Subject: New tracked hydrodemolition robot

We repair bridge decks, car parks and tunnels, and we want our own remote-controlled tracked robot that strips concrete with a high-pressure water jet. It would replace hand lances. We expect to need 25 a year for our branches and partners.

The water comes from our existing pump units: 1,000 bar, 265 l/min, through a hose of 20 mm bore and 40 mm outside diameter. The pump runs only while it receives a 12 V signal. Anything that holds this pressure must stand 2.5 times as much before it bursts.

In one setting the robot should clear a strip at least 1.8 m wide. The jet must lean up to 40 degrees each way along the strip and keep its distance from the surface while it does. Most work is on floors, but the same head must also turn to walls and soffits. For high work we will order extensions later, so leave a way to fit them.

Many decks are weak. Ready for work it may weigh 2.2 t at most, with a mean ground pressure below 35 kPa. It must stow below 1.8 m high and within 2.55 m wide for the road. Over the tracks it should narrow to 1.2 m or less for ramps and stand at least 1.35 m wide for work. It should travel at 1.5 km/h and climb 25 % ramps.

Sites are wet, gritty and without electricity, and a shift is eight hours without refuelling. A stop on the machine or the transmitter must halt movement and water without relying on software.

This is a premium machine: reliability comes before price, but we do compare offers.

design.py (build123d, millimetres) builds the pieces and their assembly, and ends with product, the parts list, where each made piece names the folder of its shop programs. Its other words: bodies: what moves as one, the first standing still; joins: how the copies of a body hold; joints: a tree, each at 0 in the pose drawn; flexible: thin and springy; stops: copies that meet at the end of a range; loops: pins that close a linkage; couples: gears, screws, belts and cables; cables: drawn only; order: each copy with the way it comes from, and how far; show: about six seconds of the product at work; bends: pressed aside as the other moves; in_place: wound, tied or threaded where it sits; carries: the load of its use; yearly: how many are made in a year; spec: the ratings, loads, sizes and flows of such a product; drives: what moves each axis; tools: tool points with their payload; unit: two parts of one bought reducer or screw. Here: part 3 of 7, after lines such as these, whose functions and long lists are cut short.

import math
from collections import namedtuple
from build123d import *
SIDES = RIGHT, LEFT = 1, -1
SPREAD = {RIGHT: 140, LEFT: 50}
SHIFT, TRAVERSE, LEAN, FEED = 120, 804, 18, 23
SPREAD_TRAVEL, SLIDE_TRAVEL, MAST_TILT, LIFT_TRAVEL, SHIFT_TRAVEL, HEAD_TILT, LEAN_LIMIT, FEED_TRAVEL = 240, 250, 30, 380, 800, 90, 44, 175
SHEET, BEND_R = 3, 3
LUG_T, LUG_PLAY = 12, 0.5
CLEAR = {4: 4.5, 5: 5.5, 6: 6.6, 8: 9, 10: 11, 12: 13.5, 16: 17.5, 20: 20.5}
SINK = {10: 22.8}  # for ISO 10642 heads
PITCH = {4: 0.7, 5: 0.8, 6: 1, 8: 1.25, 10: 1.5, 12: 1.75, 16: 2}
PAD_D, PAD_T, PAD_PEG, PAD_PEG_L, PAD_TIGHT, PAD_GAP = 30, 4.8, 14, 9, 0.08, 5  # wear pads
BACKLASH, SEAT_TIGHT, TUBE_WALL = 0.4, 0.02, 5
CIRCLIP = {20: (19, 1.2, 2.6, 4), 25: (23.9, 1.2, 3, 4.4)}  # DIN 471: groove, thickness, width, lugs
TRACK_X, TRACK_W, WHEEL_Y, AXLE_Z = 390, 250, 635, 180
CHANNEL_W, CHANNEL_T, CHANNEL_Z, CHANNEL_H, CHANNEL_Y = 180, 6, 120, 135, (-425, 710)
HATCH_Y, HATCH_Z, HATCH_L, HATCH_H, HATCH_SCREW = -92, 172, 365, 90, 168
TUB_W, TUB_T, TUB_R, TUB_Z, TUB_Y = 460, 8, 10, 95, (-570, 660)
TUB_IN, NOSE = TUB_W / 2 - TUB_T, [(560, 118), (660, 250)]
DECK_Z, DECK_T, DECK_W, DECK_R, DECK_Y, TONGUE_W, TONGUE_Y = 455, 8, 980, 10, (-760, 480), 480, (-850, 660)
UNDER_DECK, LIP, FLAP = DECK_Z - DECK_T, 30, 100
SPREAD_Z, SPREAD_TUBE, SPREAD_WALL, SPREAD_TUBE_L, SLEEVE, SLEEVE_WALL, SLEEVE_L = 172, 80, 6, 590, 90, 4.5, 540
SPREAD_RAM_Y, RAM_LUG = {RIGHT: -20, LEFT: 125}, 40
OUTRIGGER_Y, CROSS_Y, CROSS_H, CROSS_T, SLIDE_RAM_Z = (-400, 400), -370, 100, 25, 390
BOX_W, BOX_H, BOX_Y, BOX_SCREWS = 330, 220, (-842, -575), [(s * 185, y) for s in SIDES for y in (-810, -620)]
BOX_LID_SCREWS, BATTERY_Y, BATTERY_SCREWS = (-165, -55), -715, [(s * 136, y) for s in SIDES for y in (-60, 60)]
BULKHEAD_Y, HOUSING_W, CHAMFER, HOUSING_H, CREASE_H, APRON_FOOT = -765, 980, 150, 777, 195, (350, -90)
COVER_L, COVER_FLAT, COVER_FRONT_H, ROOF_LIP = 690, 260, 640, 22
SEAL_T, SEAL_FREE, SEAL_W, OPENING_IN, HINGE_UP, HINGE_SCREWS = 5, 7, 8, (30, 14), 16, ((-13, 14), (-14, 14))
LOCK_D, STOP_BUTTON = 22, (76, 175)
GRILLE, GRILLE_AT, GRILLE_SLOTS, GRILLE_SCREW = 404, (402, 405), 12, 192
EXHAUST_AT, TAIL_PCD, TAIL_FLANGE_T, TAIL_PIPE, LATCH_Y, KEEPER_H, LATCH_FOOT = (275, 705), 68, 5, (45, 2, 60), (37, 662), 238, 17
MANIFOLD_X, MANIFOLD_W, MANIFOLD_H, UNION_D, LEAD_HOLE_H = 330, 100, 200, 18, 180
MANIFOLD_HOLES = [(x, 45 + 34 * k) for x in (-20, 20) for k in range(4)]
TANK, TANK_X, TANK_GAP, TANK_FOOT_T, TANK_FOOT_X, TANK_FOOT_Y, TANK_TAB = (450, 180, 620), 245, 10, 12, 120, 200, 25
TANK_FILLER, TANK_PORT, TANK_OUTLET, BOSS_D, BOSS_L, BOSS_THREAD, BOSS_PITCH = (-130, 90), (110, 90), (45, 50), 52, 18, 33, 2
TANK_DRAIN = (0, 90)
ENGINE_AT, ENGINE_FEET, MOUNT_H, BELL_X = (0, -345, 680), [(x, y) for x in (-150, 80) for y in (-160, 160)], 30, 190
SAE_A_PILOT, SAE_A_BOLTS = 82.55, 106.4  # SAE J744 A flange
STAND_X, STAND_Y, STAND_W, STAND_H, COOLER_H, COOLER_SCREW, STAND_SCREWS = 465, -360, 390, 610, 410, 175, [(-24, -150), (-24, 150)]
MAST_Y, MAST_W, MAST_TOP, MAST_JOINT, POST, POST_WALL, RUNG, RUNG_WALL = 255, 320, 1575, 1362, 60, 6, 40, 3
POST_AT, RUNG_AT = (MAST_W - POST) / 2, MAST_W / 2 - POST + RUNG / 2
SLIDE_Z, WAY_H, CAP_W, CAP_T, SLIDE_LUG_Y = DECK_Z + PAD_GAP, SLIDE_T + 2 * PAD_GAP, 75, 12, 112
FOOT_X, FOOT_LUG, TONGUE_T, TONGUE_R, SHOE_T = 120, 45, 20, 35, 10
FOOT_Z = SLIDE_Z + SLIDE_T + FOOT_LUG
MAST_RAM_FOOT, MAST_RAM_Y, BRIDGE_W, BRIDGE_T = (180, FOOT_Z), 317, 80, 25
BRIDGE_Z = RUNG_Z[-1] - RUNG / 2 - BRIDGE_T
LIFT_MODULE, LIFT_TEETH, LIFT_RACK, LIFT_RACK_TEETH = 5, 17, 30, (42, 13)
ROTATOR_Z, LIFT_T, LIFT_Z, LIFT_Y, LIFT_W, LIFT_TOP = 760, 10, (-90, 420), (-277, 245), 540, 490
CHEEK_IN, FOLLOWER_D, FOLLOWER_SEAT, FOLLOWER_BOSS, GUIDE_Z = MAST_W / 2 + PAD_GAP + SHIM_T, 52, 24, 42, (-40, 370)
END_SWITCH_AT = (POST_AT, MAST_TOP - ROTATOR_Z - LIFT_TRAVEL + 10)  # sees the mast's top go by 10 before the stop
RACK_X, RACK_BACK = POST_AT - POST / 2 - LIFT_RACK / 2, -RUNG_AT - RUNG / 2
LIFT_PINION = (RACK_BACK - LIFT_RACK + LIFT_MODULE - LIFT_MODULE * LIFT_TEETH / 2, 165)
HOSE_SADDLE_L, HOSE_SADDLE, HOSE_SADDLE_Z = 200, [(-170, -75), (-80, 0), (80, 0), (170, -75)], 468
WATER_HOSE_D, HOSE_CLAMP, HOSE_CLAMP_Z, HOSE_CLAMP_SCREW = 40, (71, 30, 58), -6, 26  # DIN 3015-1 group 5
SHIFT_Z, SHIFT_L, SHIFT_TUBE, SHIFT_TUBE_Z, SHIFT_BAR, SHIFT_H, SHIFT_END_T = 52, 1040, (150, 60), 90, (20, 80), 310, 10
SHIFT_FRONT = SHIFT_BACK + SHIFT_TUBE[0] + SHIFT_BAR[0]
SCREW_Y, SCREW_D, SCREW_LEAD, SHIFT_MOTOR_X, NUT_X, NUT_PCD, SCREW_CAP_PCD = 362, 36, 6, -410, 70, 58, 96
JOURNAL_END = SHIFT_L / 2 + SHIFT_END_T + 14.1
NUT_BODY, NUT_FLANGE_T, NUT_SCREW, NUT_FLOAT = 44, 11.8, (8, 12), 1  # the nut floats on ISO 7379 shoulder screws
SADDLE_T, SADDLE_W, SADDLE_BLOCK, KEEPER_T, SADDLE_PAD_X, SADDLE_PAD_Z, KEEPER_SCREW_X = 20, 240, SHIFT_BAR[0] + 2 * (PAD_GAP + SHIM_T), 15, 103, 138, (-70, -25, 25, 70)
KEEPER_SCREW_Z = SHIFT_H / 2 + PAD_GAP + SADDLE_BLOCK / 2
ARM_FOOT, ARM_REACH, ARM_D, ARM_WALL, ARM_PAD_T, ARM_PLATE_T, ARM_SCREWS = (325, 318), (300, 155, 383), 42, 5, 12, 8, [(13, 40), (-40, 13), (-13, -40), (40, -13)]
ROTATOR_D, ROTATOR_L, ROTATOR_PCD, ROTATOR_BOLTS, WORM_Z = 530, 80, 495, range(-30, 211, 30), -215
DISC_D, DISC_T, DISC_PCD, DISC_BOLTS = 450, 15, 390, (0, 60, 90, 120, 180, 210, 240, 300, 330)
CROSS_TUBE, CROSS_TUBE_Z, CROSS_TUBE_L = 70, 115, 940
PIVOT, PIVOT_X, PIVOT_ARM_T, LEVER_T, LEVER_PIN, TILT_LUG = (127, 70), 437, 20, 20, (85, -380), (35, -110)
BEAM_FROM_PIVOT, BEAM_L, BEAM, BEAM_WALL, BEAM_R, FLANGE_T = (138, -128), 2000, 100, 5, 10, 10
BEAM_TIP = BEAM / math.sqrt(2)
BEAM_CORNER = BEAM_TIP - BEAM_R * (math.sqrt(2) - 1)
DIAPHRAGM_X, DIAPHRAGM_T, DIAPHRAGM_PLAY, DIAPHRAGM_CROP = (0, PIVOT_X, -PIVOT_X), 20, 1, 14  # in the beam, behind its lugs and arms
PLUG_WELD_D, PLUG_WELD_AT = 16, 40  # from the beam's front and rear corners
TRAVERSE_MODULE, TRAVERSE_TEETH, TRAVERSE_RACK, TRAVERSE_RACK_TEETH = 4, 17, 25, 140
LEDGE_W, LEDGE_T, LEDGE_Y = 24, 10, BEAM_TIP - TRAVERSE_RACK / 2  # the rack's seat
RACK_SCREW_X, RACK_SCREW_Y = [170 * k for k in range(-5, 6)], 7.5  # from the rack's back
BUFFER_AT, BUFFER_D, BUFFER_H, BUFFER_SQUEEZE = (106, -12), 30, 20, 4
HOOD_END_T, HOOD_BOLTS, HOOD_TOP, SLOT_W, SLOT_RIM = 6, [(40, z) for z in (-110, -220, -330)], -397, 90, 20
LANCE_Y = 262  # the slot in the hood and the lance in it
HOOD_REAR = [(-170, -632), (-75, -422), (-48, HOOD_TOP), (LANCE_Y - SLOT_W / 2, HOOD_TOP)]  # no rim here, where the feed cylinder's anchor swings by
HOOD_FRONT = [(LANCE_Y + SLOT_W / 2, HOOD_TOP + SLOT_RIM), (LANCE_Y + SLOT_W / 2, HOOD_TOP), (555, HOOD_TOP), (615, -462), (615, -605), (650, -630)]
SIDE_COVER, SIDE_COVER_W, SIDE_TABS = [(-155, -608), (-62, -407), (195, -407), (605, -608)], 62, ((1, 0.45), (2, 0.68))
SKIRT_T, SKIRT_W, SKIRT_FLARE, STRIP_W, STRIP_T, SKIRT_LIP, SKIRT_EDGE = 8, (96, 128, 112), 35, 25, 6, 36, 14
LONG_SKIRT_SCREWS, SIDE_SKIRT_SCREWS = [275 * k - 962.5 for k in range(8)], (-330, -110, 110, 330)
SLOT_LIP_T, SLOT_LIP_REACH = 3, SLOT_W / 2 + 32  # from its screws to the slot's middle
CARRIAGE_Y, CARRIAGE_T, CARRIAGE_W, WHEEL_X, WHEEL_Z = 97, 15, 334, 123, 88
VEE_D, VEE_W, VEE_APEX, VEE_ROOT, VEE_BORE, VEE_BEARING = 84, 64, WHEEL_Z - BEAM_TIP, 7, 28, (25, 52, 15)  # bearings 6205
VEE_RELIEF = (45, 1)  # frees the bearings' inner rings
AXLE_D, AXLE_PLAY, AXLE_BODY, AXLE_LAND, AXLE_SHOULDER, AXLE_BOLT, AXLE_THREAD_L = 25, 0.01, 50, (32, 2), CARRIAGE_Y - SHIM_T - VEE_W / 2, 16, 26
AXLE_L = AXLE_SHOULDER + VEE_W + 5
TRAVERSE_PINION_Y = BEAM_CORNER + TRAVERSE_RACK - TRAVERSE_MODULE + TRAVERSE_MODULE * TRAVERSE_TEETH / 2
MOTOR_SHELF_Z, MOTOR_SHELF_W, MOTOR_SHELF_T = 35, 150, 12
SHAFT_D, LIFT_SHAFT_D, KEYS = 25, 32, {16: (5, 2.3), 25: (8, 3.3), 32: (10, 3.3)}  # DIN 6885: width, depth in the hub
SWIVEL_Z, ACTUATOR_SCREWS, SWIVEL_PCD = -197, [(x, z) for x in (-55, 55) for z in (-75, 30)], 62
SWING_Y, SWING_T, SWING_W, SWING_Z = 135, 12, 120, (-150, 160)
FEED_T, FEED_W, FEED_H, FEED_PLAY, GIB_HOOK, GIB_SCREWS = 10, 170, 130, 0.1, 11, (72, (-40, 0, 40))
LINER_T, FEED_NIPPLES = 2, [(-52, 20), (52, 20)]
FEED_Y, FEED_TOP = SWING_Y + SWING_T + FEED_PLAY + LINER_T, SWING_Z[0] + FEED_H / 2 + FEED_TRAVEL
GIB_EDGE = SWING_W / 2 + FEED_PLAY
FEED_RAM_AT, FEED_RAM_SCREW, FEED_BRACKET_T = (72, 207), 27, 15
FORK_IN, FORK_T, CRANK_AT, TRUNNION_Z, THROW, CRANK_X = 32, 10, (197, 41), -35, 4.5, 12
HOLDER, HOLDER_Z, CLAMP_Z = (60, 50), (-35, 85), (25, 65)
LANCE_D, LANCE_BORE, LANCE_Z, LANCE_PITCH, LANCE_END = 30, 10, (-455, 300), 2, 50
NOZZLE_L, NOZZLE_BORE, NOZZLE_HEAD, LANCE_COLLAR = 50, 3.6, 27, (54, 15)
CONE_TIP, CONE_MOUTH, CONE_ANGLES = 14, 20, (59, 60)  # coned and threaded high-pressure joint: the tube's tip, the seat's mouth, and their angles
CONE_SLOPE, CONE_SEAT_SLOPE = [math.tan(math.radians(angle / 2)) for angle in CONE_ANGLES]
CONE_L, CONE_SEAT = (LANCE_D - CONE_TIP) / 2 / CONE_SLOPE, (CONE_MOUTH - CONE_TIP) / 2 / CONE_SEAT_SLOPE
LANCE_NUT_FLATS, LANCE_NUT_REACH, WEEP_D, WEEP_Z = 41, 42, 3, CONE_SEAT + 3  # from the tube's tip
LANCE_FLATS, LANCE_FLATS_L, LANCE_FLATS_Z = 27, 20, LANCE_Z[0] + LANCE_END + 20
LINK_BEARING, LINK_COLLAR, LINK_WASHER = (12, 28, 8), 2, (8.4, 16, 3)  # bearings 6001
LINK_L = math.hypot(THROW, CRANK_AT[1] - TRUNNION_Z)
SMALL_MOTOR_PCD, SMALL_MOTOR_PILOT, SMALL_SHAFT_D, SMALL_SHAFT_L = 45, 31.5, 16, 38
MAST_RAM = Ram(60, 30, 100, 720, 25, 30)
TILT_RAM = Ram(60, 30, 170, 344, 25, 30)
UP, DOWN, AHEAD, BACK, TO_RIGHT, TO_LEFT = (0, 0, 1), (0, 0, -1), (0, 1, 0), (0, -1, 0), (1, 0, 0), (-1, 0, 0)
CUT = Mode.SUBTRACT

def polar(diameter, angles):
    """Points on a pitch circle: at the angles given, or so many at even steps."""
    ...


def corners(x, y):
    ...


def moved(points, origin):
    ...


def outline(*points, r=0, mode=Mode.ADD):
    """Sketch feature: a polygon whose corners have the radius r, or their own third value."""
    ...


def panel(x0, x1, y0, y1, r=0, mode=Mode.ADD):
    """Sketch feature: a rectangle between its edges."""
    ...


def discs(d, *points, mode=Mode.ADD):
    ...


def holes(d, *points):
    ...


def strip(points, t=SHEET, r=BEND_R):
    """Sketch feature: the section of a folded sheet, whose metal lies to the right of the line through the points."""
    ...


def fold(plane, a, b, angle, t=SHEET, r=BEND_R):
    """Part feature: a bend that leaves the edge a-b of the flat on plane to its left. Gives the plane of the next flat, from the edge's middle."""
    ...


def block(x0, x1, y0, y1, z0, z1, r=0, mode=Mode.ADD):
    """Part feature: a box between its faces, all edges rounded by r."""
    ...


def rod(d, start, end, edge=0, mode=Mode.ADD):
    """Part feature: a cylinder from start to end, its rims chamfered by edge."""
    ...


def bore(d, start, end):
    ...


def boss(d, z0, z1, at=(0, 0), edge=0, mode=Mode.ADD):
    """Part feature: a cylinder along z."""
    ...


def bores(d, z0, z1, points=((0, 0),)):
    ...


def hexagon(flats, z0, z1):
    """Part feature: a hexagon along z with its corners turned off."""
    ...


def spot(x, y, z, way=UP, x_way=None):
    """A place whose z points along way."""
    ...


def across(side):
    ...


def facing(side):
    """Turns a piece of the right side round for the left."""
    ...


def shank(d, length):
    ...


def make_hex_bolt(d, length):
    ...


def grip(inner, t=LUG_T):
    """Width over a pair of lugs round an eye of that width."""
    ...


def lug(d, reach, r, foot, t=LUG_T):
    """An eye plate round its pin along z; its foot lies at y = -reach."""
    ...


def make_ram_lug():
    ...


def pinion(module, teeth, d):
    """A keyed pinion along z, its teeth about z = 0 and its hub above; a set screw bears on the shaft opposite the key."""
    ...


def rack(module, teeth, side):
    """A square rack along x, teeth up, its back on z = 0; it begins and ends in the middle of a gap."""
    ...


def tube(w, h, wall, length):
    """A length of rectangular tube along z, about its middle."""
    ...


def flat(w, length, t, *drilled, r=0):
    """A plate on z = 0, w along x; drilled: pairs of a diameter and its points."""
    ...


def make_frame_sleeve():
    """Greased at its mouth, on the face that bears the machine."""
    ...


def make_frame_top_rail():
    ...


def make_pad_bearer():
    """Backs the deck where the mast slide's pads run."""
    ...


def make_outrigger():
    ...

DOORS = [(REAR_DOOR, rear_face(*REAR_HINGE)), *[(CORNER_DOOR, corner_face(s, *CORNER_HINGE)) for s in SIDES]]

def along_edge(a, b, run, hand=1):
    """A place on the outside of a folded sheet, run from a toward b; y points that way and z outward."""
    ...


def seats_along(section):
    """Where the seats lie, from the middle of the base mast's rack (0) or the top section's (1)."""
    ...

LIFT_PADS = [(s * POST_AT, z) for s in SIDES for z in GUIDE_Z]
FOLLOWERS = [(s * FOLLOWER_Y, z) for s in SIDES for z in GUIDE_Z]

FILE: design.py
def make_lead_screw():
    """Tr 36 x 6, along z from the machine's middle; keyed for the motor's shaft at one end, with a journal and a thread at the other. Its helix is left out."""
    start, (key, deep) = SHIFT_MOTOR_X + LIFT_T + 7, KEYS[SMALL_SHAFT_D]
    with BuildPart() as screw:
        boss(SCREW_D, start, SHIFT_L / 2 - 0.1, edge=2)
        boss(25, SHIFT_L / 2 - 0.1, JOURNAL_END)
        boss(20, JOURNAL_END, JOURNAL_END + 12)
        block(-key / 2, key / 2, 0, SMALL_SHAFT_D / 2 + deep, start, SHIFT_MOTOR_X + SMALL_SHAFT_L + 1, mode=CUT)
        bores(SMALL_SHAFT_D, start, SHIFT_MOTOR_X + SMALL_SHAFT_L + 1)
        bore(6, (0, 0, SHIFT_MOTOR_X + 28), (0, SCREW_D, SHIFT_MOTOR_X + 28))
    return screw.part


def make_lead_nut():
    """It floats on its screws, so that the saddle's play does not bend the lead screw."""
    with BuildPart() as nut:
        boss(74, 0, NUT_FLANGE_T)
        boss(NUT_BODY, -44, 0, edge=1)
        bores(SCREW_D + 0.2, -44, NUT_FLANGE_T)
        bores(NUT_SCREW[0] + 2 * NUT_FLOAT, 0, NUT_FLANGE_T, polar(NUT_PCD, 4))
    return nut.part


def make_screw_bearing():
    with BuildPart() as unit:
        boss(116, 0, 8, edge=1)
        boss(75.9, -SHIFT_END_T, 14, edge=1)
        bores(25.05, -SHIFT_END_T, 14)
        bores(CLEAR[8], 0, 8, polar(SCREW_CAP_PCD, range(45, 360, 90)))
    return unit.part


def make_support_cap():
    with BuildPart() as cap:
        boss(116, 8, 11)
        boss(80, 8, 31, edge=2)
        bores(76.1, 8, 15)
        bores(60, 8, 28)
        bores(CLEAR[8], 8, 11, polar(SCREW_CAP_PCD, range(45, 360, 90)))
    return cap.part


KEEPER_SCREWS = [(x, SHIFT_Z + k * KEEPER_SCREW_Z) for k in SIDES for x in KEEPER_SCREW_X]


def make_saddle():
    top = KEEPER_SCREW_Z + SADDLE_BLOCK / 2
    with BuildPart() as saddle:
        with BuildSketch(Plane.XZ):
            Circle(ROTATOR_D / 2)
            panel(-SADDLE_W / 2, SADDLE_W / 2, 0, SHIFT_Z + top)
            panel(-50, 50, -85, 75, r=45, mode=CUT)
            holes(16, *polar(ROTATOR_PCD, ROTATOR_BOLTS))
            holes(PAD_PEG, *moved(corners(SADDLE_PAD_X, SADDLE_PAD_Z), (0, SHIFT_Z)))
            holes(12, *KEEPER_SCREWS)
        extrude(amount=-SADDLE_T)
    return saddle.part


def make_saddle_block():
    """Along x, the keeper's screws along y, its pads below."""
    with BuildPart() as part:
        Box(SADDLE_W, SADDLE_BLOCK, SADDLE_BLOCK)
        for x in KEEPER_SCREW_X:
            bore(CLEAR[12], (x, -SADDLE_BLOCK, 0), (x, SADDLE_BLOCK, 0))
        bores(PAD_PEG, -SADDLE_BLOCK, SADDLE_BLOCK, [(s * SADDLE_PAD_X, 0) for s in SIDES])
    return part.part


def make_saddle_keeper():
    with BuildPart() as keeper:
        with BuildSketch(Plane.XZ):
            panel(-SADDLE_W / 2, SADDLE_W / 2, SADDLE_PAD_Z - KEEPER_SCREW_Z - 15, SADDLE_BLOCK / 2, r=3)
            holes(CLEAR[12], *[(x, 0) for x in KEEPER_SCREW_X])
            holes(PAD_PEG, *[(s * SADDLE_PAD_X, SADDLE_PAD_Z - KEEPER_SCREW_Z) for s in SIDES])
        extrude(amount=KEEPER_T)
    return keeper.part


def make_nut_bracket():
    with BuildPart() as bracket:
        with BuildSketch():
            reach = SHIFT_FRONT + PAD_GAP - SCREW_Y
            outline((-42, -42, 20), (reach, -52), (reach, 52), (-42, 42, 20))
            holes(NUT_BODY + 2 * NUT_FLOAT + 0.4, (0, 0))
            holes(6, *polar(NUT_PCD, 4))
        extrude(amount=-KEEPER_T)
    return bracket.part


def make_hose_arm():
    """A tube along z, mitred between its two level plates."""
    rise, run = ARM_REACH[2], math.hypot(*ARM_REACH[:2])
    length = math.hypot(rise, run)
    with BuildPart() as arm:
        boss(ARM_D, -ARM_D, length + ARM_D)
        bores(ARM_D - 2 * ARM_WALL, -ARM_D, length + ARM_D)
        split(bisect_by=Plane((0, 0, 0), z_dir=(-run, 0, rise)), keep=Keep.TOP)
        split(bisect_by=Plane((0, 0, length), z_dir=(-run, 0, rise)), keep=Keep.BOTTOM)
    return arm.part


def make_hose_arm_pad():
    return flat(108, 108, ARM_PAD_T, (8, ARM_SCREWS), r=20)


def make_hose_arm_plate():
    return flat(108, 108, ARM_PLATE_T, (CLEAR[8], ARM_SCREWS), (16, [(0, 0)]), r=20)


def make_water_swivel():
    with BuildPart() as swivel:
        block(-54, 54, -54, 54, 0, 100, r=5)
        boss(70, 100, 118, edge=3)
        block(-24, 30, -24, 24, 118, 166, r=4)
        rod(44, (-115, 0, 142), (-20, 0, 142), edge=3)
        rod(44, (0, 0, 62), (84, 0, 62), edge=3)
        bores(8, 0, 14, ARM_SCREWS)
        bore(20, (-115, 0, 142), (0, 0, 142))
        bore(20, (0, 0, 62), (84, 0, 62))
        bores(22, 50, 154)
    return swivel.part


# Rotator and head tilt
def make_rotator_housing():
    """Slewing drive along y from its flange, the worm and its motor below."""
    with BuildPart() as housing:
        rod(ROTATOR_D, (0, 0, 0), (0, 20, 0), edge=2)
        rod(456, (0, 20, 0), (0, 66, 0), edge=4)
        rod(76, (-130, 40, WORM_Z - 25), (130, 40, WORM_Z - 25), edge=5)
        block(-110, 110, 4, 74, WORM_Z - 25, WORM_Z + 10)
        rod(74, (-300, 40, WORM_Z - 25), (-130, 40, WORM_Z - 25), edge=4)
        bore(424.2, (0, 26, 0), (0, ROTATOR_L, 0))
        bore(300, (0, 0, 0), (0, 26, 0))
        for x, z in polar(ROTATOR_PCD, ROTATOR_BOLTS):
            bore(CLEAR[16], (x, 0, z), (x, 20, z))
    return housing.part


def make_rotator_ring():
    with BuildPart() as ring:
        rod(424, (0, 26.1, 0), (0, ROTATOR_L, 0), edge=1)
        bore(330, (0, 0, 0), (0, ROTATOR_L, 0))
        for x, z in polar(DISC_PCD, DISC_BOLTS):
            bore(12, (x, ROTATOR_L - 22, z), (x, ROTATOR_L, z))
    return ring.part


def make_rotator_disc():
    with BuildPart() as disc:
        with BuildSketch(Plane.XZ):
            Circle(DISC_D / 2)
            holes(CLEAR[12], *polar(DISC_PCD, DISC_BOLTS))
            holes(80, *polar(180, 2))
        extrude(amount=-DISC_T)
    return disc.part


def make_cross_tube():
    return tube(CROSS_TUBE, CROSS_TUBE, TUBE_WALL, CROSS_TUBE_L)


def make_pivot_lug():
    """About the pivot; it is threaded over the cross tube."""
    y, z, half = DISC_T + CROSS_TUBE / 2 - PIVOT[0], CROSS_TUBE_Z - PIVOT[1], CROSS_TUBE / 2 + 12
    with BuildPart() as part:
        with BuildSketch(Plane.YZ):
            outline((y - half, z - half, 12), (-6, -28), (25, 14), (y + half, z + half, 20), (y - half, z + half, 12))
            Circle(30)
            holes(MAST_RAM.pin, (0, 0))
            with Locations((y, z)):
                RectangleRounded(CROSS_TUBE + 0.4, CROSS_TUBE + 0.4, 10, mode=CUT)
        extrude(amount=LUG_T / 2, both=True)
    return part.part


def make_tilt_lever():
    """About the cylinder's lower pin."""
    back, top = DISC_T - LEVER_PIN[0], CROSS_TUBE_Z - CROSS_TUBE / 2 - LEVER_PIN[1]
    with BuildPart() as lever:
        with BuildSketch(Plane.YZ):
            rim = -LEVER_PIN[1] - DISC_D / 2
            outline((back, top), (back, rim - 5), (back - 10, rim - 25, 20), (back - 10, -4, 30), (-8, -25), (10, 0), (0, 20), (-30, 22, 3), (0, rim, 60), (0, top))
            Circle(27)
            holes(TILT_RAM.pin, (0, 0))
        extrude(amount=LEVER_T / 2, both=True)
    return lever.part


# Beam and hood; their origin is the beam's middle
def make_beam():
    """A square tube along z; it is fitted standing on a corner, which the grooved rollers run on. The diaphragms' plug welds fill its holes."""
    with BuildPart() as beam:
        add(tube(BEAM, BEAM, BEAM_WALL, BEAM_L - 2 * FLANGE_T))
        for z in DIAPHRAGM_X:
            for side in SIDES:
                off = side * (PLUG_WELD_AT - BEAM / 2)
                bore(PLUG_WELD_D, (0, off, z), (side * BEAM, off, z))
                bore(PLUG_WELD_D, (off, 0, z), (off, side * BEAM, z))
    return beam.part


def make_beam_diaphragm():
    """Takes the moment of an arm or the tilt lugs into all four walls of the beam; air and water pass its cropped corners."""
    w = BEAM - 2 * BEAM_WALL - DIAPHRAGM_PLAY
    with BuildPart() as diaphragm:
        with BuildSketch() as square:
            Rectangle(w, w)
            chamfer(square.vertices(), DIAPHRAGM_CROP)
        extrude(amount=DIAPHRAGM_T / 2, both=True)
    return diaphragm.part


def beam_notch(origin, reach):
    """The vee that fits the beam's rear corner, seen from origin."""
    y, z = -BEAM_TIP - origin[0], -origin[1]
    return [(y + reach, z + reach), (y, z), (y + reach, z - reach)]


PIVOT_ON_BEAM = (-BEAM_FROM_PIVOT[0], -BEAM_FROM_PIVOT[1])
TILT_LUG_ON_BEAM = moved([TILT_LUG], PIVOT_ON_BEAM)[0]

def make_beam_arm():
    """About the pivot, bored for a wrapped bush 25 x 28."""
    notch = beam_notch(PIVOT_ON_BEAM, 34)
    with BuildPart() as arm:
        with BuildSketch(Plane.YZ):
            outline((-28, -15), (4, 31), (notch[0][0] - 12, 12, 15), *notch, (45, notch[2][1], 20))
            Circle(32)
            holes(28, (0, 0))
        extrude(amount=PIVOT_ARM_T / 2, both=True)
    return arm.part


def make_tilt_lug():
    notch = beam_notch(TILT_LUG_ON_BEAM, 36)
    with BuildPart() as part:
        with BuildSketch(Plane.YZ):
            outline((0, 27), (notch[0][0], 27), *notch, (42, notch[2][1]), (14, -23))
            Circle(27)
            holes(TILT_RAM.pin, (0, 0))
        extrude(amount=LUG_T / 2, both=True)
    return part.part


def make_beam_flange():
    """Closes the beam, carries the carriage's buffer and reaches down to the hood."""
    with BuildPart() as flange:
        with BuildSketch(Plane.YZ):
            outline((-35, 112), (22, 112), (124, 2), (124, -26), (62, -80), (62, -365), (-42, -365), (-42, -95), (-82, -40), (-82, 30), r=10)
            holes(10, *HOOD_BOLTS)
            holes(8, BUFFER_AT)
            holes(20, (0, -40))
        extrude(amount=FLANGE_T / 2, both=True)
    return flange.part


def make_buffer_foot():
    with BuildPart() as foot:
        boss(BUFFER_D, 0, 2)
        shank(8, FLANGE_T)
    return foot.part


def make_buffer_rubber():
    with BuildPart() as rubber:
        boss(BUFFER_D, 2, BUFFER_H)
        fillet(rubber.edges().sort_by(Axis.Z)[-1], 4)
    return rubber.part


def make_rack_ledge():
    """Welded under the beam's front corner; the rack lies on it with its back against the corner."""
    return flat(2 * RACK_SCREW_X[-1] + 60, LEDGE_W, LEDGE_T, (6, [(x, BEAM_CORNER + RACK_SCREW_Y - LEDGE_Y - LEDGE_W / 2) for x in RACK_SCREW_X]))


def make_beam_rack():
    with BuildPart() as part:
        add(rack(TRAVERSE_MODULE, TRAVERSE_RACK_TEETH, TRAVERSE_RACK))
        for x in RACK_SCREW_X:
            bore(CLEAR[6], (x, -TRAVERSE_RACK, RACK_SCREW_Y), (x, TRAVERSE_RACK, RACK_SCREW_Y))
    return part.part


REAR_SKIRT = along_edge(HOOD_REAR[1], HOOD_REAR[0], math.dist(*HOOD_REAR[:2]) - 20, -1)
FRONT_SKIRT = along_edge(*HOOD_FRONT[-2:], 26)
SLOT_LIPS = [Pos(0, LANCE_Y, HOOD_TOP) * Rot(0, 0, a) * Pos(0, -SLOT_LIP_REACH, 0) for a in (0, 180)]
COVER_TABS = [along_edge(*SIDE_COVER[k:k + 2], share * math.dist(*SIDE_COVER[k:k + 2])) * Pos(0, 0, 16) for k, share in SIDE_TABS]


def hood_sheet(line, *rubbers):
    with BuildPart() as sheet:
        with BuildSketch(Plane.YZ):
            strip(line)
        extrude(amount=BEAM_L / 2, both=True)
        with BuildSketch(*[Plane(at * Pos(x, 0, 0)) for at in rubbers for x in LONG_SKIRT_SCREWS]):
            SlotOverall(10, CLEAR[6])
        extrude(amount=-SHEET, mode=CUT)
    return sheet.part


def make_hood_rear():
    return hood_sheet(HOOD_REAR, REAR_SKIRT, SLOT_LIPS[0])


def make_hood_front():
    return hood_sheet(HOOD_FRONT, FRONT_SKIRT, SLOT_LIPS[1])


def make_hood_end():
    """Hangs the hood from the beam. The arch lets the leaning lance reach into the side cover, which closes it; the window lies above the hood."""
    with BuildPart() as end:
        with BuildSketch(Plane.YZ):
            arch = [(420, -632), (LANCE_Y + 68, -481, 20), (LANCE_Y - 60, -418, 20), (100, -632)]
            outline((18, 45, 8), (62, 30, 20), (455, -378, 20), (560, -378, 15), (624, -452, 15), (624, -600), (654, -632), *arch, (-176, -632), (-80, -418, 10), (-50, -390, 10), (18, -390, 10))
            panel(LANCE_Y - 48, LANCE_Y + 42, HOOD_TOP + 32, -285, r=30, mode=CUT)
            holes(CLEAR[10], *HOOD_BOLTS)
            holes(6, *[(tab.position.Y, tab.position.Z) for tab in COVER_TABS])
        extrude(amount=HOOD_END_T / 2, both=True)
    return end.part


def make_side_cover_rim():
    with BuildPart() as rim:
        with BuildSketch(Plane.YZ):
            strip(SIDE_COVER)
        extrude(amount=SIDE_COVER_W / 2, both=True)
    return rim.part


def side_skirt_place(side):
    """On the lip of a side cover's face, from the face's inside; y points down the lip and z outward."""
    middle, foot = (SIDE_COVER[0][0] + SIDE_COVER[-1][0]) / 2, SIDE_COVER[0][1]
    return Pos(side * (SHEET + BEND_R), middle, foot) * facing(side) * Rot(0, SKIRT_FLARE, 0) * Pos(SKIRT_LIP - 16, 0, -BEND_R) * Rot(0, 0, -90)


def side_cover_face(side):
    inside = Plane((0, 0, 0), x_dir=(0, side, 0), z_dir=across(side))
    line = [(side * y, z) for y, z in SIDE_COVER]
    half = abs(line[0][0] - line[-1][0]) / 2
    with BuildPart() as face:
        with BuildSketch(inside):
            outline(line[0], *[(*p, SHEET + BEND_R) for p in line[1:-1]], line[-1])
        extrude(amount=SHEET)
        with BuildSketch(fold(inside, *[line[-1], line[0]][::side], 90 - SKIRT_FLARE)):
            panel(-half, half, 0, SKIRT_LIP)
        extrude(amount=SHEET)
        with Locations(*[side_skirt_place(side) * Pos(x, 0, 0) for x in SIDE_SKIRT_SCREWS]):
            Cylinder(CLEAR[6] / 2, 3 * SHEET, mode=CUT)
    return face.part


def make_right_side_cover():
    return side_cover_face(RIGHT)


def make_left_side_cover():
    return side_cover_face(LEFT)


def make_side_cover_tab():
    return flat(32, 50, SHEET, (CLEAR[6], [(0, 0)]), r=2)


def skirt(length, width, flare, screws, t=SKIRT_T):
    """Rubber sheet under a lip whose outside is z = 0; its screws lie on the x axis."""
    with BuildPart() as part:
        with BuildSketch(Plane.XY.offset(-SHEET)):
            half = [(length / 2, -SKIRT_EDGE), (length / 2 + flare, width - SKIRT_EDGE, 6)]
            outline(*half, *[(-p[0], *p[1:]) for p in half[::-1]])
            holes(8, *[(x, 0) for x in screws])
        extrude(amount=-t)
    return part.part


def make_rear_skirt():
    return skirt(BEAM_L - 4, SKIRT_W[0], 0, LONG_SKIRT_SCREWS)


def make_front_skirt():
    return skirt(BEAM_L - 4, SKIRT_W[1], 0, LONG_SKIRT_SCREWS)


def make_side_skirt():
    return skirt(SIDE_COVER[-1][0] - SIDE_COVER[0][0], SKIRT_W[2], 35, SIDE_SKIRT_SCREWS)


def make_slot_lip():
    """The two lips meet amid the slot and keep the debris in; the lance bends them aside where it passes. Drawn flat."""
    return skirt(BEAM_L - 4, SKIRT_EDGE + SLOT_LIP_REACH, 0, LONG_SKIRT_SCREWS, SLOT_LIP_T)


def clamp_strip(screws):
    return flat(2 * screws[-1] + 50, STRIP_W, STRIP_T, (6, [(x, 0) for x in screws]))


def make_long_clamp_strip():
    return clamp_strip(LONG_SKIRT_SCREWS)


def make_side_clamp_strip():
    return clamp_strip(SIDE_SKIRT_SCREWS)


# Lance carriage; its origin lies on the beam's axis
def make_carriage_plate():
    with BuildPart() as plate:
        with BuildSketch(Plane.XZ):
            w, shelf = CARRIAGE_W / 2, MOTOR_SHELF_W / 2 + 0.2
            half = [(95, SWIVEL_Z - 100, 15), (w, -WHEEL_Z - 35, 30), (w, WHEEL_Z + 38, 20), (shelf, WHEEL_Z + 38, 8), (shelf, MOTOR_SHELF_Z), (45, MOTOR_SHELF_Z), (45, -22, 8)]
            outline(*half, *[(-p[0], *p[1:]) for p in half[::-1]])
            holes(CLEAR[AXLE_BOLT], *[(s * WHEEL_X, -WHEEL_Z) for s in SIDES])
            with Locations(*[(s * WHEEL_X, WHEEL_Z) for s in SIDES]):
                SlotCenterToCenter(3, CLEAR[AXLE_BOLT], rotation=90, mode=CUT)  # the upper rollers are set down on the beam
            with Locations(*[(s * w, BUFFER_AT[1]) for s in SIDES]):
                RectangleRounded(2 * (BUFFER_H - BUFFER_SQUEEZE), BUFFER_D + 16, 5, mode=CUT)
            holes(92, (0, SWIVEL_Z))
            holes(CLEAR[10], *moved(ACTUATOR_SCREWS, (0, SWIVEL_Z)))
        extrude(amount=-CARRIAGE_T)
    return plate.part


def make_motor_shelf():
    """SAE A pilot and bolt holes."""
    return flat(MOTOR_SHELF_W, 96, MOTOR_SHELF_T, (SAE_A_PILOT + 0.05, [(0, 0)]), (12, polar(SAE_A_BOLTS, 2)), r=10)


def make_traverse_pinion():
    return pinion(TRAVERSE_MODULE, TRAVERSE_TEETH, SHAFT_D)


def make_beam_roller():
    """A 90 degree groove whose flanks lie on the beam's faces; a bearing seat in each end."""
    w, rim, seat, floor = VEE_W / 2, VEE_D / 2, (VEE_BEARING[1] - SEAT_TIGHT) / 2, VEE_W / 2 - VEE_BEARING[2]
    with BuildPart() as roller:
        with BuildSketch(Plane.XZ):
            relief, under = VEE_RELIEF[0] / 2, floor - VEE_RELIEF[1]
            half = [(VEE_BORE / 2, under), (relief, under), (relief, floor), (seat, floor), (seat, w - 0.5), (seat + 0.5, w), (rim - 1, w), (rim, w - 1), (rim, rim - VEE_APEX)]
            outline(*half, (VEE_APEX, 0, VEE_ROOT), *[(r, -z) for r, z in half[::-1]])
        revolve(axis=Axis.Z)
    return roller.part


def make_roller_axle():
    """Along z from its shim, which sets the pinion's depth in the rack."""
    seat, (groove, t) = AXLE_SHOULDER + VEE_W, CIRCLIP[AXLE_D][:2]
    with BuildPart() as axle:
        boss(AXLE_BODY, 0, AXLE_SHOULDER - AXLE_LAND[1])
        boss(AXLE_LAND[0], 0, AXLE_SHOULDER)
        boss(AXLE_D - AXLE_PLAY, AXLE_SHOULDER, AXLE_L)
        chamfer([axle.edges().sort_by(Axis.Z)[k] for k in (0, -1)], 1)
        with BuildSketch(Plane.XZ):
            panel(groove / 2, AXLE_D, seat + 0.1, seat + 0.2 + t)
        revolve(axis=Axis.Z, mode=CUT)
        bores(AXLE_BOLT, 0, AXLE_THREAD_L)
        bores(AXLE_BOLT - PITCH[AXLE_BOLT], AXLE_THREAD_L, AXLE_THREAD_L + 7)
    return axle.part


def make_swivel_actuator():
    """Rack and pinion rotary actuator behind the carriage plate, with its holding valve and angle sensor."""
    with BuildPart() as actuator:
        with BuildSketch(Plane.XZ):
            outline((-70, -60), (70, -60), (70, 70, 45), (-70, 70, 45))
        extrude(amount=140)
        block(-72, 88, -148, 0, -160, -52, r=16)
        block(-70, 70, -20, 0, -95, -50)
        block(-118, -70, -130, -70, -45, 15, r=4)
        rod(56, (0, -155, 0), (0, -140, 0), edge=3)
        bore(88.1, (0, -60, 0), (0, 0, 0))
        for x, z in ACTUATOR_SCREWS:
            bore(10, (x, -20, z), (x, 0, z))
    return actuator.part


def make_swivel_output():
    face = SWING_Y - CARRIAGE_Y
    with BuildPart() as output:
        rod(88, (0, -59.9, 0), (0, face, 0), edge=1)
        for x, z in polar(SWIVEL_PCD, range(45, 360, 90)):
            bore(10, (x, face - 18, z), (x, face, z))
    return output.part


# Lance unit
def make_swing_plate():
    with BuildPart() as plate:
        with BuildSketch(Plane.XZ):
            panel(-SWING_W / 2, SWING_W / 2, *SWING_Z)
        extrude(amount=-SWING_T)
        with Locations(*[spot(x, SWING_T, z, AHEAD) for x, z in polar(SWIVEL_PCD, range(45, 360, 90))]):
            CounterSinkHole(CLEAR[10] / 2, SINK[10] / 2, counter_sink_angle=90)
    return plate.part


def make_feed_anchor():
    """Takes the feed cylinder's rod, and stops the slide."""
    x, y = FEED_RAM_AT[0], FEED_RAM_AT[1] - SWING_Y
    with BuildPart() as anchor:
        with BuildSketch():
            outline((-SWING_W / 2, 0), (x + 16, 0), (x + 16, y + 16, 14), (x - 24, y + 16, 14), (-SWING_W / 2, 28, 8))
            holes(12.5, (x, y))
        extrude(amount=-SWING_T)
    return anchor.part


GIB_HOLES = [(s * GIB_SCREWS[0], z) for s in SIDES for z in GIB_SCREWS[1]]


def make_feed_slide():
    return flat(FEED_W, FEED_H, FEED_T, (CLEAR[6], GIB_HOLES), (6, FEED_NIPPLES), r=3)


def make_feed_liner():
    """Between slide and gibs, so that bronze runs on all faces of the swing plate."""
    return flat(FEED_W, FEED_H, LINER_T, (CLEAR[6], GIB_HOLES + FEED_NIPPLES), r=3)


def make_feed_gib():
    """Hooks behind the swing plate's right edge; z = 0 lies on the liner's back."""
    deep = SWING_T + 2 * FEED_PLAY
    with BuildPart() as gib:
        block(GIB_EDGE - 12, FEED_W / 2, -FEED_H / 2, FEED_H / 2, -deep - GIB_HOOK, 0)
        block(0, GIB_EDGE, -FEED_H, FEED_H, -deep, 0, mode=CUT)
        bores(6, -deep - GIB_HOOK, 0, GIB_HOLES[:3])
    return gib.part


def make_feed_bracket():
    with BuildPart() as bracket:
        with BuildSketch():
            root = FEED_Y + FEED_T - FEED_RAM_AT[1]
            outline((-28, root), (13, root), (22, root + 15), (22, 38, 8), (-22, 38, 8))
            holes(18, (0, 0))
            holes(8, *polar(2 * FEED_RAM_SCREW, (90, 270)))
        extrude(amount=-FEED_BRACKET_T)
    return bracket.part


def make_feed_barrel():
    """Stands on its front flange at z = 0."""
    with BuildPart() as barrel:
        with BuildSketch():
            RectangleRounded(40, 74, 8)
            holes(CLEAR[8], *polar(2 * FEED_RAM_SCREW, (90, 270)))
        extrude(amount=10)
        boss(35, 10, FEED_TRAVEL + 65, edge=2)
        block(-32, 0, -12, 12, 90, 150, r=2)  # holding valve
        for z in (28, FEED_TRAVEL + 45):
            rod(16, (10, 0, z), (28, 0, z))
        bores(25, 30, 50 + FEED_TRAVEL)
        bores(16.1, 0, 30)
    return barrel.part


def make_feed_rod():
    """From its shoulder at z = 0."""
    piston = FEED_H + FEED_TRAVEL + 30
    with BuildPart() as piston_rod:
        boss(12, -SWING_T - 17, 0)
        boss(16, 0, piston)
        boss(24.9, piston, piston + 20)
    return piston_rod.part


LEVER_EYE = (CRANK_AT[0], TRUNNION_Z)


def make_lance_fork():
    root = FEED_Y + FEED_T
    with BuildPart() as cheek:
        with BuildSketch(Plane.YZ):
            outline((root, -62), (LANCE_Y + 26, -62, 24), (LANCE_Y + 26, -12, 24), (CRANK_AT[0] + 30, 82, 26), (root + 12, 82, 10), (root, FEED_H / 2))
            holes(23, (LANCE_Y, TRUNNION_Z))
            holes(SMALL_MOTOR_PILOT + 0.3, CRANK_AT)
            holes(CLEAR[6], *moved(polar(SMALL_MOTOR_PCD, 3), CRANK_AT))
            holes(16, LEVER_EYE)
        extrude(amount=FORK_T / 2, both=True)
    return cheek.part


def make_lance_holder():
    """About its trunnions' axis."""
    w, deep = HOLDER[0] / 2, HOLDER[1] / 2
    with BuildPart() as holder:
        block(-w, w, -deep, deep, *HOLDER_Z)
        bores(LANCE_D + 0.2, *HOLDER_Z)
        bore(12, (-w, 0, 0), (w, 0, 0))
        for z in CLAMP_Z:
            bore(10, (0, 0, z), (0, deep, z))
    return holder.part


def make_holder_lever():
    return lug(8, LANCE_Y - LEVER_EYE[0] - HOLDER[1] / 2, 13, 44, FORK_T)


def top_hat(inside, d, length, collar, t):
    """A sleeve under z = 0 with its collar above."""
    with BuildPart() as sleeve:
        boss(collar, 0, t)
        boss(d, -length, 0)
        chamfer(sleeve.edges().sort_by(Axis.Z)[0], 0.5)
        bores(inside, -length, t)
    return sleeve.part


TRUNNION_L, TRUNNION_COLLAR_T = FORK_IN + FORK_T + 0.4 - HOLDER[0] / 2, 4
TRUNNION, LINK_SLEEVE = (12.5, 19.85, TRUNNION_L, 28, TRUNNION_COLLAR_T), (8.2, LINK_BEARING[0] - AXLE_PLAY, LINK_BEARING[2] - 0.2, 16.5, LINK_COLLAR)


def make_trunnion():
    return top_hat(*TRUNNION)


def make_link_sleeve():
    return top_hat(*LINK_SLEEVE)


CRANK_D, CRANK_L, CRANK_BORE_L, CRANK_SCREW_Z, CRANK_KEY_L = 30, CRANK_X + FORK_IN - 4, 25, 13, 21.5


def make_eccentric():
    """Along z from its motor end; the crank screw and the set screw lie toward x, the slot for the motor's key opposite."""
    with BuildPart() as crank:
        boss(CRANK_D, 0, CRANK_L, edge=0.5)
        bores(SMALL_SHAFT_D, 0, CRANK_BORE_L)
        bores(8, CRANK_BORE_L, CRANK_L, [(THROW, 0)])
        bore(6, (0, 0, CRANK_SCREW_Z), (CRANK_D, 0, CRANK_SCREW_Z))
        with BuildSketch(Plane.YZ):
            SlotCenterToCenter(2 * CRANK_KEY_L, KEYS[SMALL_SHAFT_D][0], rotation=90)
        extrude(amount=-CRANK_D, mode=CUT)
    return crank.part


def make_oscillator_link():
    with BuildPart() as link:
        with BuildSketch():
            discs(40, (0, 0), (LINK_L, 0))
            panel(0, LINK_L, -11, 11)
            holes(LINK_BEARING[1] - SEAT_TIGHT, (0, 0), (LINK_L, 0))
        extrude(amount=LINK_BEARING[2])
    return link.part


def make_lance():
    """High-pressure tube, coned and threaded M30 x 2 outside at both ends, so that its bore runs plain from tip to tip; with flats to hold it by."""
    with BuildPart() as lance:
        with BuildSketch(Plane.XZ):
            low, high = LANCE_Z
            outline((LANCE_BORE / 2, low), (CONE_TIP / 2, low), (LANCE_D / 2, low + CONE_L), (LANCE_D / 2, high - CONE_L), (CONE_TIP / 2, high), (LANCE_BORE / 2, high))
        revolve(axis=Axis.Z)
        for side in SIDES:
            block(side * LANCE_FLATS / 2, side * LANCE_D, -LANCE_D, LANCE_D, LANCE_FLATS_Z - LANCE_FLATS_L / 2, LANCE_FLATS_Z + LANCE_FLATS_L / 2, mode=CUT)
    return lance.part


def cone_seat(way):
    """The section of a seat that closes round the lance's cone, whose tip seals in it at z = 0, metal on metal."""
    return [(LANCE_BORE / 2, way * (LANCE_BORE - CONE_TIP) / 2 / CONE_SEAT_SLOPE), (CONE_MOUTH / 2, way * CONE_SEAT)]


def make_lance_collar():
    """Bears under the holder, and takes the jet's thrust off the clamp screws."""
    d, w = LANCE_COLLAR
    screw = (LANCE_D + d) / 4
    with BuildPart() as collar:
        boss(d, 0, w, edge=0.5)
        bores(LANCE_D, 0, w)
        block(-0.8, 0.8, 0, d, 0, w, mode=CUT)
        bore(10.5, (5, screw, w / 2), (d, screw, w / 2))
        rod(10, (5, screw, w / 2), (11, screw, w / 2))
        rod(6, (-2, screw, w / 2), (2, screw, w / 2))
    return collar.part


def make_nozzle():
    """Ceramic insert in a steel holder, whose seat takes the lance's tip at z = 0."""
    with BuildPart() as nozzle:
        with BuildSketch(Plane.XZ):
            outline(*cone_seat(1), (NOZZLE_HEAD / 2, CONE_SEAT), (NOZZLE_HEAD / 2, -10), (8, -10), (8, -36), (5, -NOZZLE_L), (NOZZLE_BORE / 2, -NOZZLE_L), (NOZZLE_BORE / 2, -35))
        revolve(axis=Axis.Z)
    return nozzle.part


def make_nozzle_nut():
    """Tightened to 150 N m on anti-seize paste, as the coupling's nut is; the weep hole keeps a leak's pressure off the thread."""
    with BuildPart() as nut:
        hexagon(LANCE_NUT_FLATS, -22, LANCE_NUT_REACH)
        bores(LANCE_D, CONE_SEAT, LANCE_NUT_REACH)
        bores(NOZZLE_HEAD + 0.4, -10, CONE_SEAT)
        bores(16.2, -22, -10)
        bore(WEEP_D, (0, 0, WEEP_Z), (0, LANCE_NUT_FLATS, WEEP_Z))
    return nut.part


def make_lance_coupling():
    """The hose's nipple with its seat, and its swivel nut with a weep hole, drawn as one."""
    with BuildPart() as coupling:
        hexagon(LANCE_NUT_FLATS, -LANCE_NUT_REACH, 20)
        boss(40, 20, 80, edge=3)
        bores(LANCE_D, -LANCE_NUT_REACH, -CONE_SEAT)
        bores(LANCE_BORE, -CONE_SEAT, 80)
        with BuildSketch(Plane.XZ):
            outline(*cone_seat(-1), (LANCE_BORE / 2, -CONE_SEAT))
        revolve(axis=Axis.Z, mode=CUT)
        bore(WEEP_D, (0, 0, -WEEP_Z), (0, -LANCE_NUT_FLATS, -WEEP_Z))
    return coupling.part


# Places
def inline(d, t=LUG_T):
    """Offsets of the two lugs that take an eye of width d."""
    return [k * (d / 2 + LUG_PLAY + t / 2) for k in SIDES]


def ram_place(foot, head, ports):
    """A cylinder between two pins that lie along x; ports: the side of the line that they face."""
    way = (head.position - foot.position).normalized()
    return spot(*foot.position, Vector(TO_RIGHT).cross(way) * ports, way)


def mesh(rack_middle, rack_teeth, pinion_at, module):
    """The turn that puts a pinion's first tooth into a rack, times the number of its teeth; places along the rack."""
    pitch = math.pi * module
    off = (pinion_at - rack_middle + pitch * rack_teeth / 2) % pitch
    return 360 * off / pitch


PIN_ALONG_X, FOOT_DOWN, FOOT_UP, FOOT_BACK, FOOT_AHEAD = [spot(0, 0, 0, TO_RIGHT, way) for way in (AHEAD, AHEAD, BACK, DOWN, UP)]
TRACK = {s: Pos(s * (TRACK_X + SPREAD[s]), 0, 0) for s in SIDES}
DRIVE = {s: TRACK[s] * spot(0, -WHEEL_Y, AXLE_Z, across(s), UP) for s in SIDES}
HATCH = {s: TRACK[s] * spot(s * CHANNEL_W / 2, HATCH_Y, HATCH_Z, across(s), AHEAD) for s in SIDES}
SPREAD_FOOT = {s: Pos(-s * (TUB_IN - RAM_LUG), SPREAD_RAM_Y[s], SPREAD_Z) for s in SIDES}
SPREAD_HEAD = {s: TRACK[s] * Pos(-s * (CHANNEL_W / 2 + RAM_LUG), SPREAD_RAM_Y[s], SPREAD_Z) for s in SIDES}
SPREAD_BARREL = {s: SPREAD_FOOT[s] * spot(0, 0, 0, BACK, across(s)) for s in SIDES}
SLIDE_FOOT, SLIDE_HEAD = Pos(0, CROSS_Y + RAM_LUG, SLIDE_RAM_Z), Pos(0, SLIDE_LUG_Y, SLIDE_RAM_Z)
FRAME_TAIL = spot(0, TUB_Y[0] + TUB_T, (UNDER_DECK + NOSE[0][1]) / 2, BACK, TO_RIGHT)
DECK, BATTERY_BOX, BATTERY = Pos(0, 0, DECK_Z), Pos(0, BATTERY_Y, UNDER_DECK), Pos(0, BATTERY_Y, UNDER_DECK - BOX_H + SHEET)
HOUSING, ENGINE = Pos(0, BULKHEAD_Y, DECK_Z), Pos(*ENGINE_AT)
ROOF, PUMP = HOUSING * Pos(0, 0, HOUSING_H), ENGINE * spot(BELL_X, 0, 0, TO_RIGHT, AHEAD)
DOOR = [HOUSING * plane.location for door, plane in DOORS]
HINGE = [[at * Pos(0, k * door.hinges, 0) for k in SIDES] for at, (door, plane) in zip(DOOR, DOORS)]
LOCK = [[at * Pos(door.lock, k * door.hinges, SEAL_T + SHEET) for k in SIDES] for at, (door, plane) in zip(DOOR, DOORS)]
STOP = DOOR[2] * Pos(*STOP_BUTTON, SEAL_T + SHEET)
COVER_SIDE = {s: HOUSING * Pos(s * HOUSING_W / 2, 0, 0) for s in SIDES}
GRILLES = {s: COVER_SIDE[s] * spot(0, *GRILLE_AT, across(s), AHEAD) for s in SIDES}
TAIL = COVER_SIDE[RIGHT] * spot(0, *EXHAUST_AT, TO_RIGHT, AHEAD)
TANKS = {s: HOUSING * Pos(s * TANK_X, TANK_GAP, TANK_FOOT_T) for s in SIDES}
TANK_TOP = {s: TANKS[s] * Pos(*TANK_PORT, TANK[2]) for s in SIDES}
TANK_LOW = {s: TANKS[s] * spot(TANK_OUTLET[0], TANK[1], TANK_OUTLET[1], AHEAD, TO_LEFT) for s in SIDES}
TANK_BOTTOM = {s: TANKS[s] * spot(*TANK_DRAIN, 0, DOWN) for s in SIDES}
COOLER = {s: DECK * spot(s * (STAND_X - SHEET), STAND_Y, COOLER_H, across(s), AHEAD) for s in SIDES}
UNIONS = [HOUSING * spot(s * MANIFOLD_X + x, COVER_L, h, AHEAD) for s in SIDES for x, h in MANIFOLD_HOLES]
PANEL = HOUSING * spot(0, -SHEET, 0, BACK, TO_RIGHT)

MAST, SLIDE = Pos(0, MAST_Y, 0), Pos(0, MAST_Y, SLIDE_Z)
MAST_FEET = {(s, k): MAST * Pos(s * FOOT_X, k * POST_AT, FOOT_Z) for s in SIDES for k in SIDES}
MAST_SIDES = [MAST * Rot(0, 0, a) * Pos(0, RUNG_AT, 0) for a in (0, 180, 90, 270)]
MAST_RAM_LOW, MAST_RAM_TOP = Pos(0, *MAST_RAM_FOOT), Pos(0, MAST_RAM_Y, BRIDGE_Z - FOOT_LUG)
MAST_BARREL = ram_place(MAST_RAM_LOW, MAST_RAM_TOP, -1)
RACK_Z = [MAST_JOINT + k * math.pi * LIFT_MODULE * teeth / 2 for k, teeth in zip((-1, 1), LIFT_RACK_TEETH)]
LIFT_RACK_SEATS = [MAST * spot(-RACK_X, RACK_BACK, z + seat, AHEAD, TO_RIGHT) for section, z in enumerate(RACK_Z) for seat in seats_along(section)]
LIFT = MAST * Pos(0, 0, ROTATOR_Z)
GEARBOX = LIFT * spot(-CHEEK_IN - LIFT_T, *LIFT_PINION, TO_LEFT, UP)
LIFT_SHAFT = GEARBOX * Rot(0, 0, 90 + mesh(RACK_Z[0], LIFT_RACK_TEETH[0], GEARBOX.position.Z, LIFT_MODULE) / LIFT_TEETH)
LIFT_WHEEL = LIFT_SHAFT * Pos(0, 0, RACK_X - CHEEK_IN - LIFT_T)
LIFT_PAD_SEATS = [LIFT * spot(s * CHEEK_IN, y, z, across(-s)) for s in SIDES for y, z in LIFT_PADS]
ROLLER_STUDS = [LIFT * spot(s * (CHEEK_IN - LIFT_T), y, z, across(-s)) for s in SIDES for y, z in FOLLOWERS]
END_SWITCH = LIFT * spot(4 - CHEEK_IN, *END_SWITCH_AT, TO_LEFT, UP)
HOSE_ANCHOR = LIFT * spot(-LIFT_W / 2 - HOSE_SADDLE_L - SHEET, 0, HOSE_SADDLE_Z + HOSE_CLAMP_Z, TO_LEFT, UP)
SCREW = LIFT * Pos(0, SCREW_Y, SHIFT_Z)
SHIFT_MOTOR, SCREW_CAP = SCREW * spot(SHIFT_MOTOR_X, 0, 0, TO_LEFT, AHEAD), SCREW * Pos(SHIFT_L / 2 + SHIFT_END_T, 0, 0) * PIN_ALONG_X
LEAD_NUT = SCREW * Pos(SHIFT + NUT_X, 0, 0) * PIN_ALONG_X
ARM = LIFT * Pos(*ARM_FOOT, SHIFT_Z + SHIFT_TUBE_Z + SHIFT_TUBE[1] / 2 + ARM_PAD_T + ARM_PLATE_T)
ARM_TOP = ARM * Pos(*ARM_REACH)

SADDLE = LIFT * Pos(SHIFT, SHIFT_FRONT + PAD_GAP, 0)
SADDLE_BLOCKS = [SADDLE * Pos(0, -SADDLE_BLOCK / 2, SHIFT_Z) * Rot(0, a, 0) * Pos(0, 0, KEEPER_SCREW_Z) for a in (0, 180)]
KEEPER_PAD_SEATS = [at * spot(s * SADDLE_PAD_X, -SADDLE_BLOCK / 2, SADDLE_PAD_Z - KEEPER_SCREW_Z, AHEAD) for at in SADDLE_BLOCKS for s in SIDES]
ROTATOR = SADDLE * Pos(0, SADDLE_T, 0)
DISC = ROTATOR * Pos(0, ROTATOR_L, 0)
PIVOTS = {s: DISC * Pos(s * PIVOT_X, *PIVOT) for s in SIDES}

HEAD = DISC * Pos(0, *PIVOT) * Pos(0, *BEAM_FROM_PIVOT)
TILT_LOW, TILT_TOP = DISC * Pos(0, *LEVER_PIN), HEAD * Pos(0, *TILT_LUG_ON_BEAM)
TILT_BARREL = ram_place(TILT_LOW, TILT_TOP, -1)
HOOD_END = {s: HEAD * Pos(s * (BEAM_L / 2 + HOOD_END_T), 0, 0) for s in SIDES}
SIDE_FACE = {s: HOOD_END[s] * Pos(s * SIDE_COVER_W, 0, 0) for s in SIDES}
TABS = {s: [HOOD_END[s] * tab * Rot(0, 90 * s, 0) for tab in COVER_TABS] for s in SIDES}
LONG_SKIRTS, SIDE_SKIRTS = [HEAD * REAR_SKIRT, HEAD * FRONT_SKIRT], {s: SIDE_FACE[s] * side_skirt_place(s) for s in SIDES}
CARRIAGE = HEAD * Pos(TRAVERSE, 0, 0)
BUFFERS = [HEAD * spot(s * (BEAM_L / 2 - FLANGE_T), *BUFFER_AT, across(-s)) for s in SIDES]
BEAM_ROLLERS = [CARRIAGE * spot(x, 0, z, BACK) for x, z in corners(WHEEL_X, WHEEL_Z)]
TRAVERSE_MOTOR = CARRIAGE * Pos(0, TRAVERSE_PINION_Y, MOTOR_SHELF_Z + MOTOR_SHELF_T)
TRAVERSE_WHEEL = CARRIAGE * Pos(0, TRAVERSE_PINION_Y, 0) * Rot(0, 0, 270 - mesh(0, TRAVERSE_RACK_TEETH, TRAVERSE, TRAVERSE_MODULE) / TRAVERSE_TEETH)
ACTUATOR, SWING = CARRIAGE * Pos(0, CARRIAGE_Y, SWIVEL_Z), CARRIAGE * Pos(0, 0, SWIVEL_Z) * Rot(0, -LEAN, 0)
FEED_ROD, FEEDER = SWING * Pos(*FEED_RAM_AT, SWING_Z[0]), SWING * Pos(0, 0, FEED_TOP - FEED)
FEED_SLIDE, FEED_BARREL = FEEDER * spot(0, FEED_Y, 0, AHEAD, TO_RIGHT), FEEDER * Pos(*FEED_RAM_AT, FEED_H / 2)
OSCILLATOR = FEEDER * spot(-FORK_IN - FORK_T, *CRANK_AT, TO_LEFT, AHEAD)
CRANK = FEEDER * spot(CRANK_X - CRANK_L, *CRANK_AT, TO_RIGHT, BACK)
LINK = FEEDER * spot(CRANK_X + LINK_COLLAR, CRANK_AT[0] - THROW, CRANK_AT[1], TO_RIGHT, (0, THROW, TRUNNION_Z - CRANK_AT[1]))
LINK_EYES = [LINK, LINK * Pos(LINK_L, 0, 0)]
LANCE = FEEDER * Pos(0, LANCE_Y, TRUNNION_Z)

# Where the pins lie, with z toward the head
SMALL_PINS = [*[at[s] for at in (SPREAD_FOOT, SPREAD_HEAD) for s in SIDES], SLIDE_FOOT * PIN_ALONG_X, SLIDE_HEAD * PIN_ALONG_X]
LARGE_PINS = [at * PIN_ALONG_X for at in (MAST_RAM_LOW, MAST_RAM_TOP, TILT_TOP)]
PIVOT_PINS = [*[MAST_FEET[s, 1] * spot(0, 0, 0, across(s), AHEAD) for s in SIDES], *[PIVOTS[s] * spot(0, 0, 0, across(s), AHEAD) for s in SIDES]]


def clip_at(d, inner, t=LUG_T):
    return Pos(0, 0, -grip(inner, t) / 2 - 0.35 - CIRCLIP[d][1])


def stretch(ram, foot, head):
    """Moves a piston rod out to where its pin lies."""
    return Pos((head.position - foot.position).length - ram.closed, 0, 0)


if __name__ == "__main__":
    frame_sleeve = make_frame_sleeve()
    frame_top_rail = make_frame_top_rail()
    pad_bearer = make_pad_bearer()
    outrigger = make_outrigger()
    ram_lug = make_ram_lug()
    hex_bolt_m12x25 = make_hex_bolt(12, 25)
    hex_bolt_m6x20 = make_hex_bolt(6, 20)
    hex_bolt_m6x10 = make_hex_bolt(6, 10)
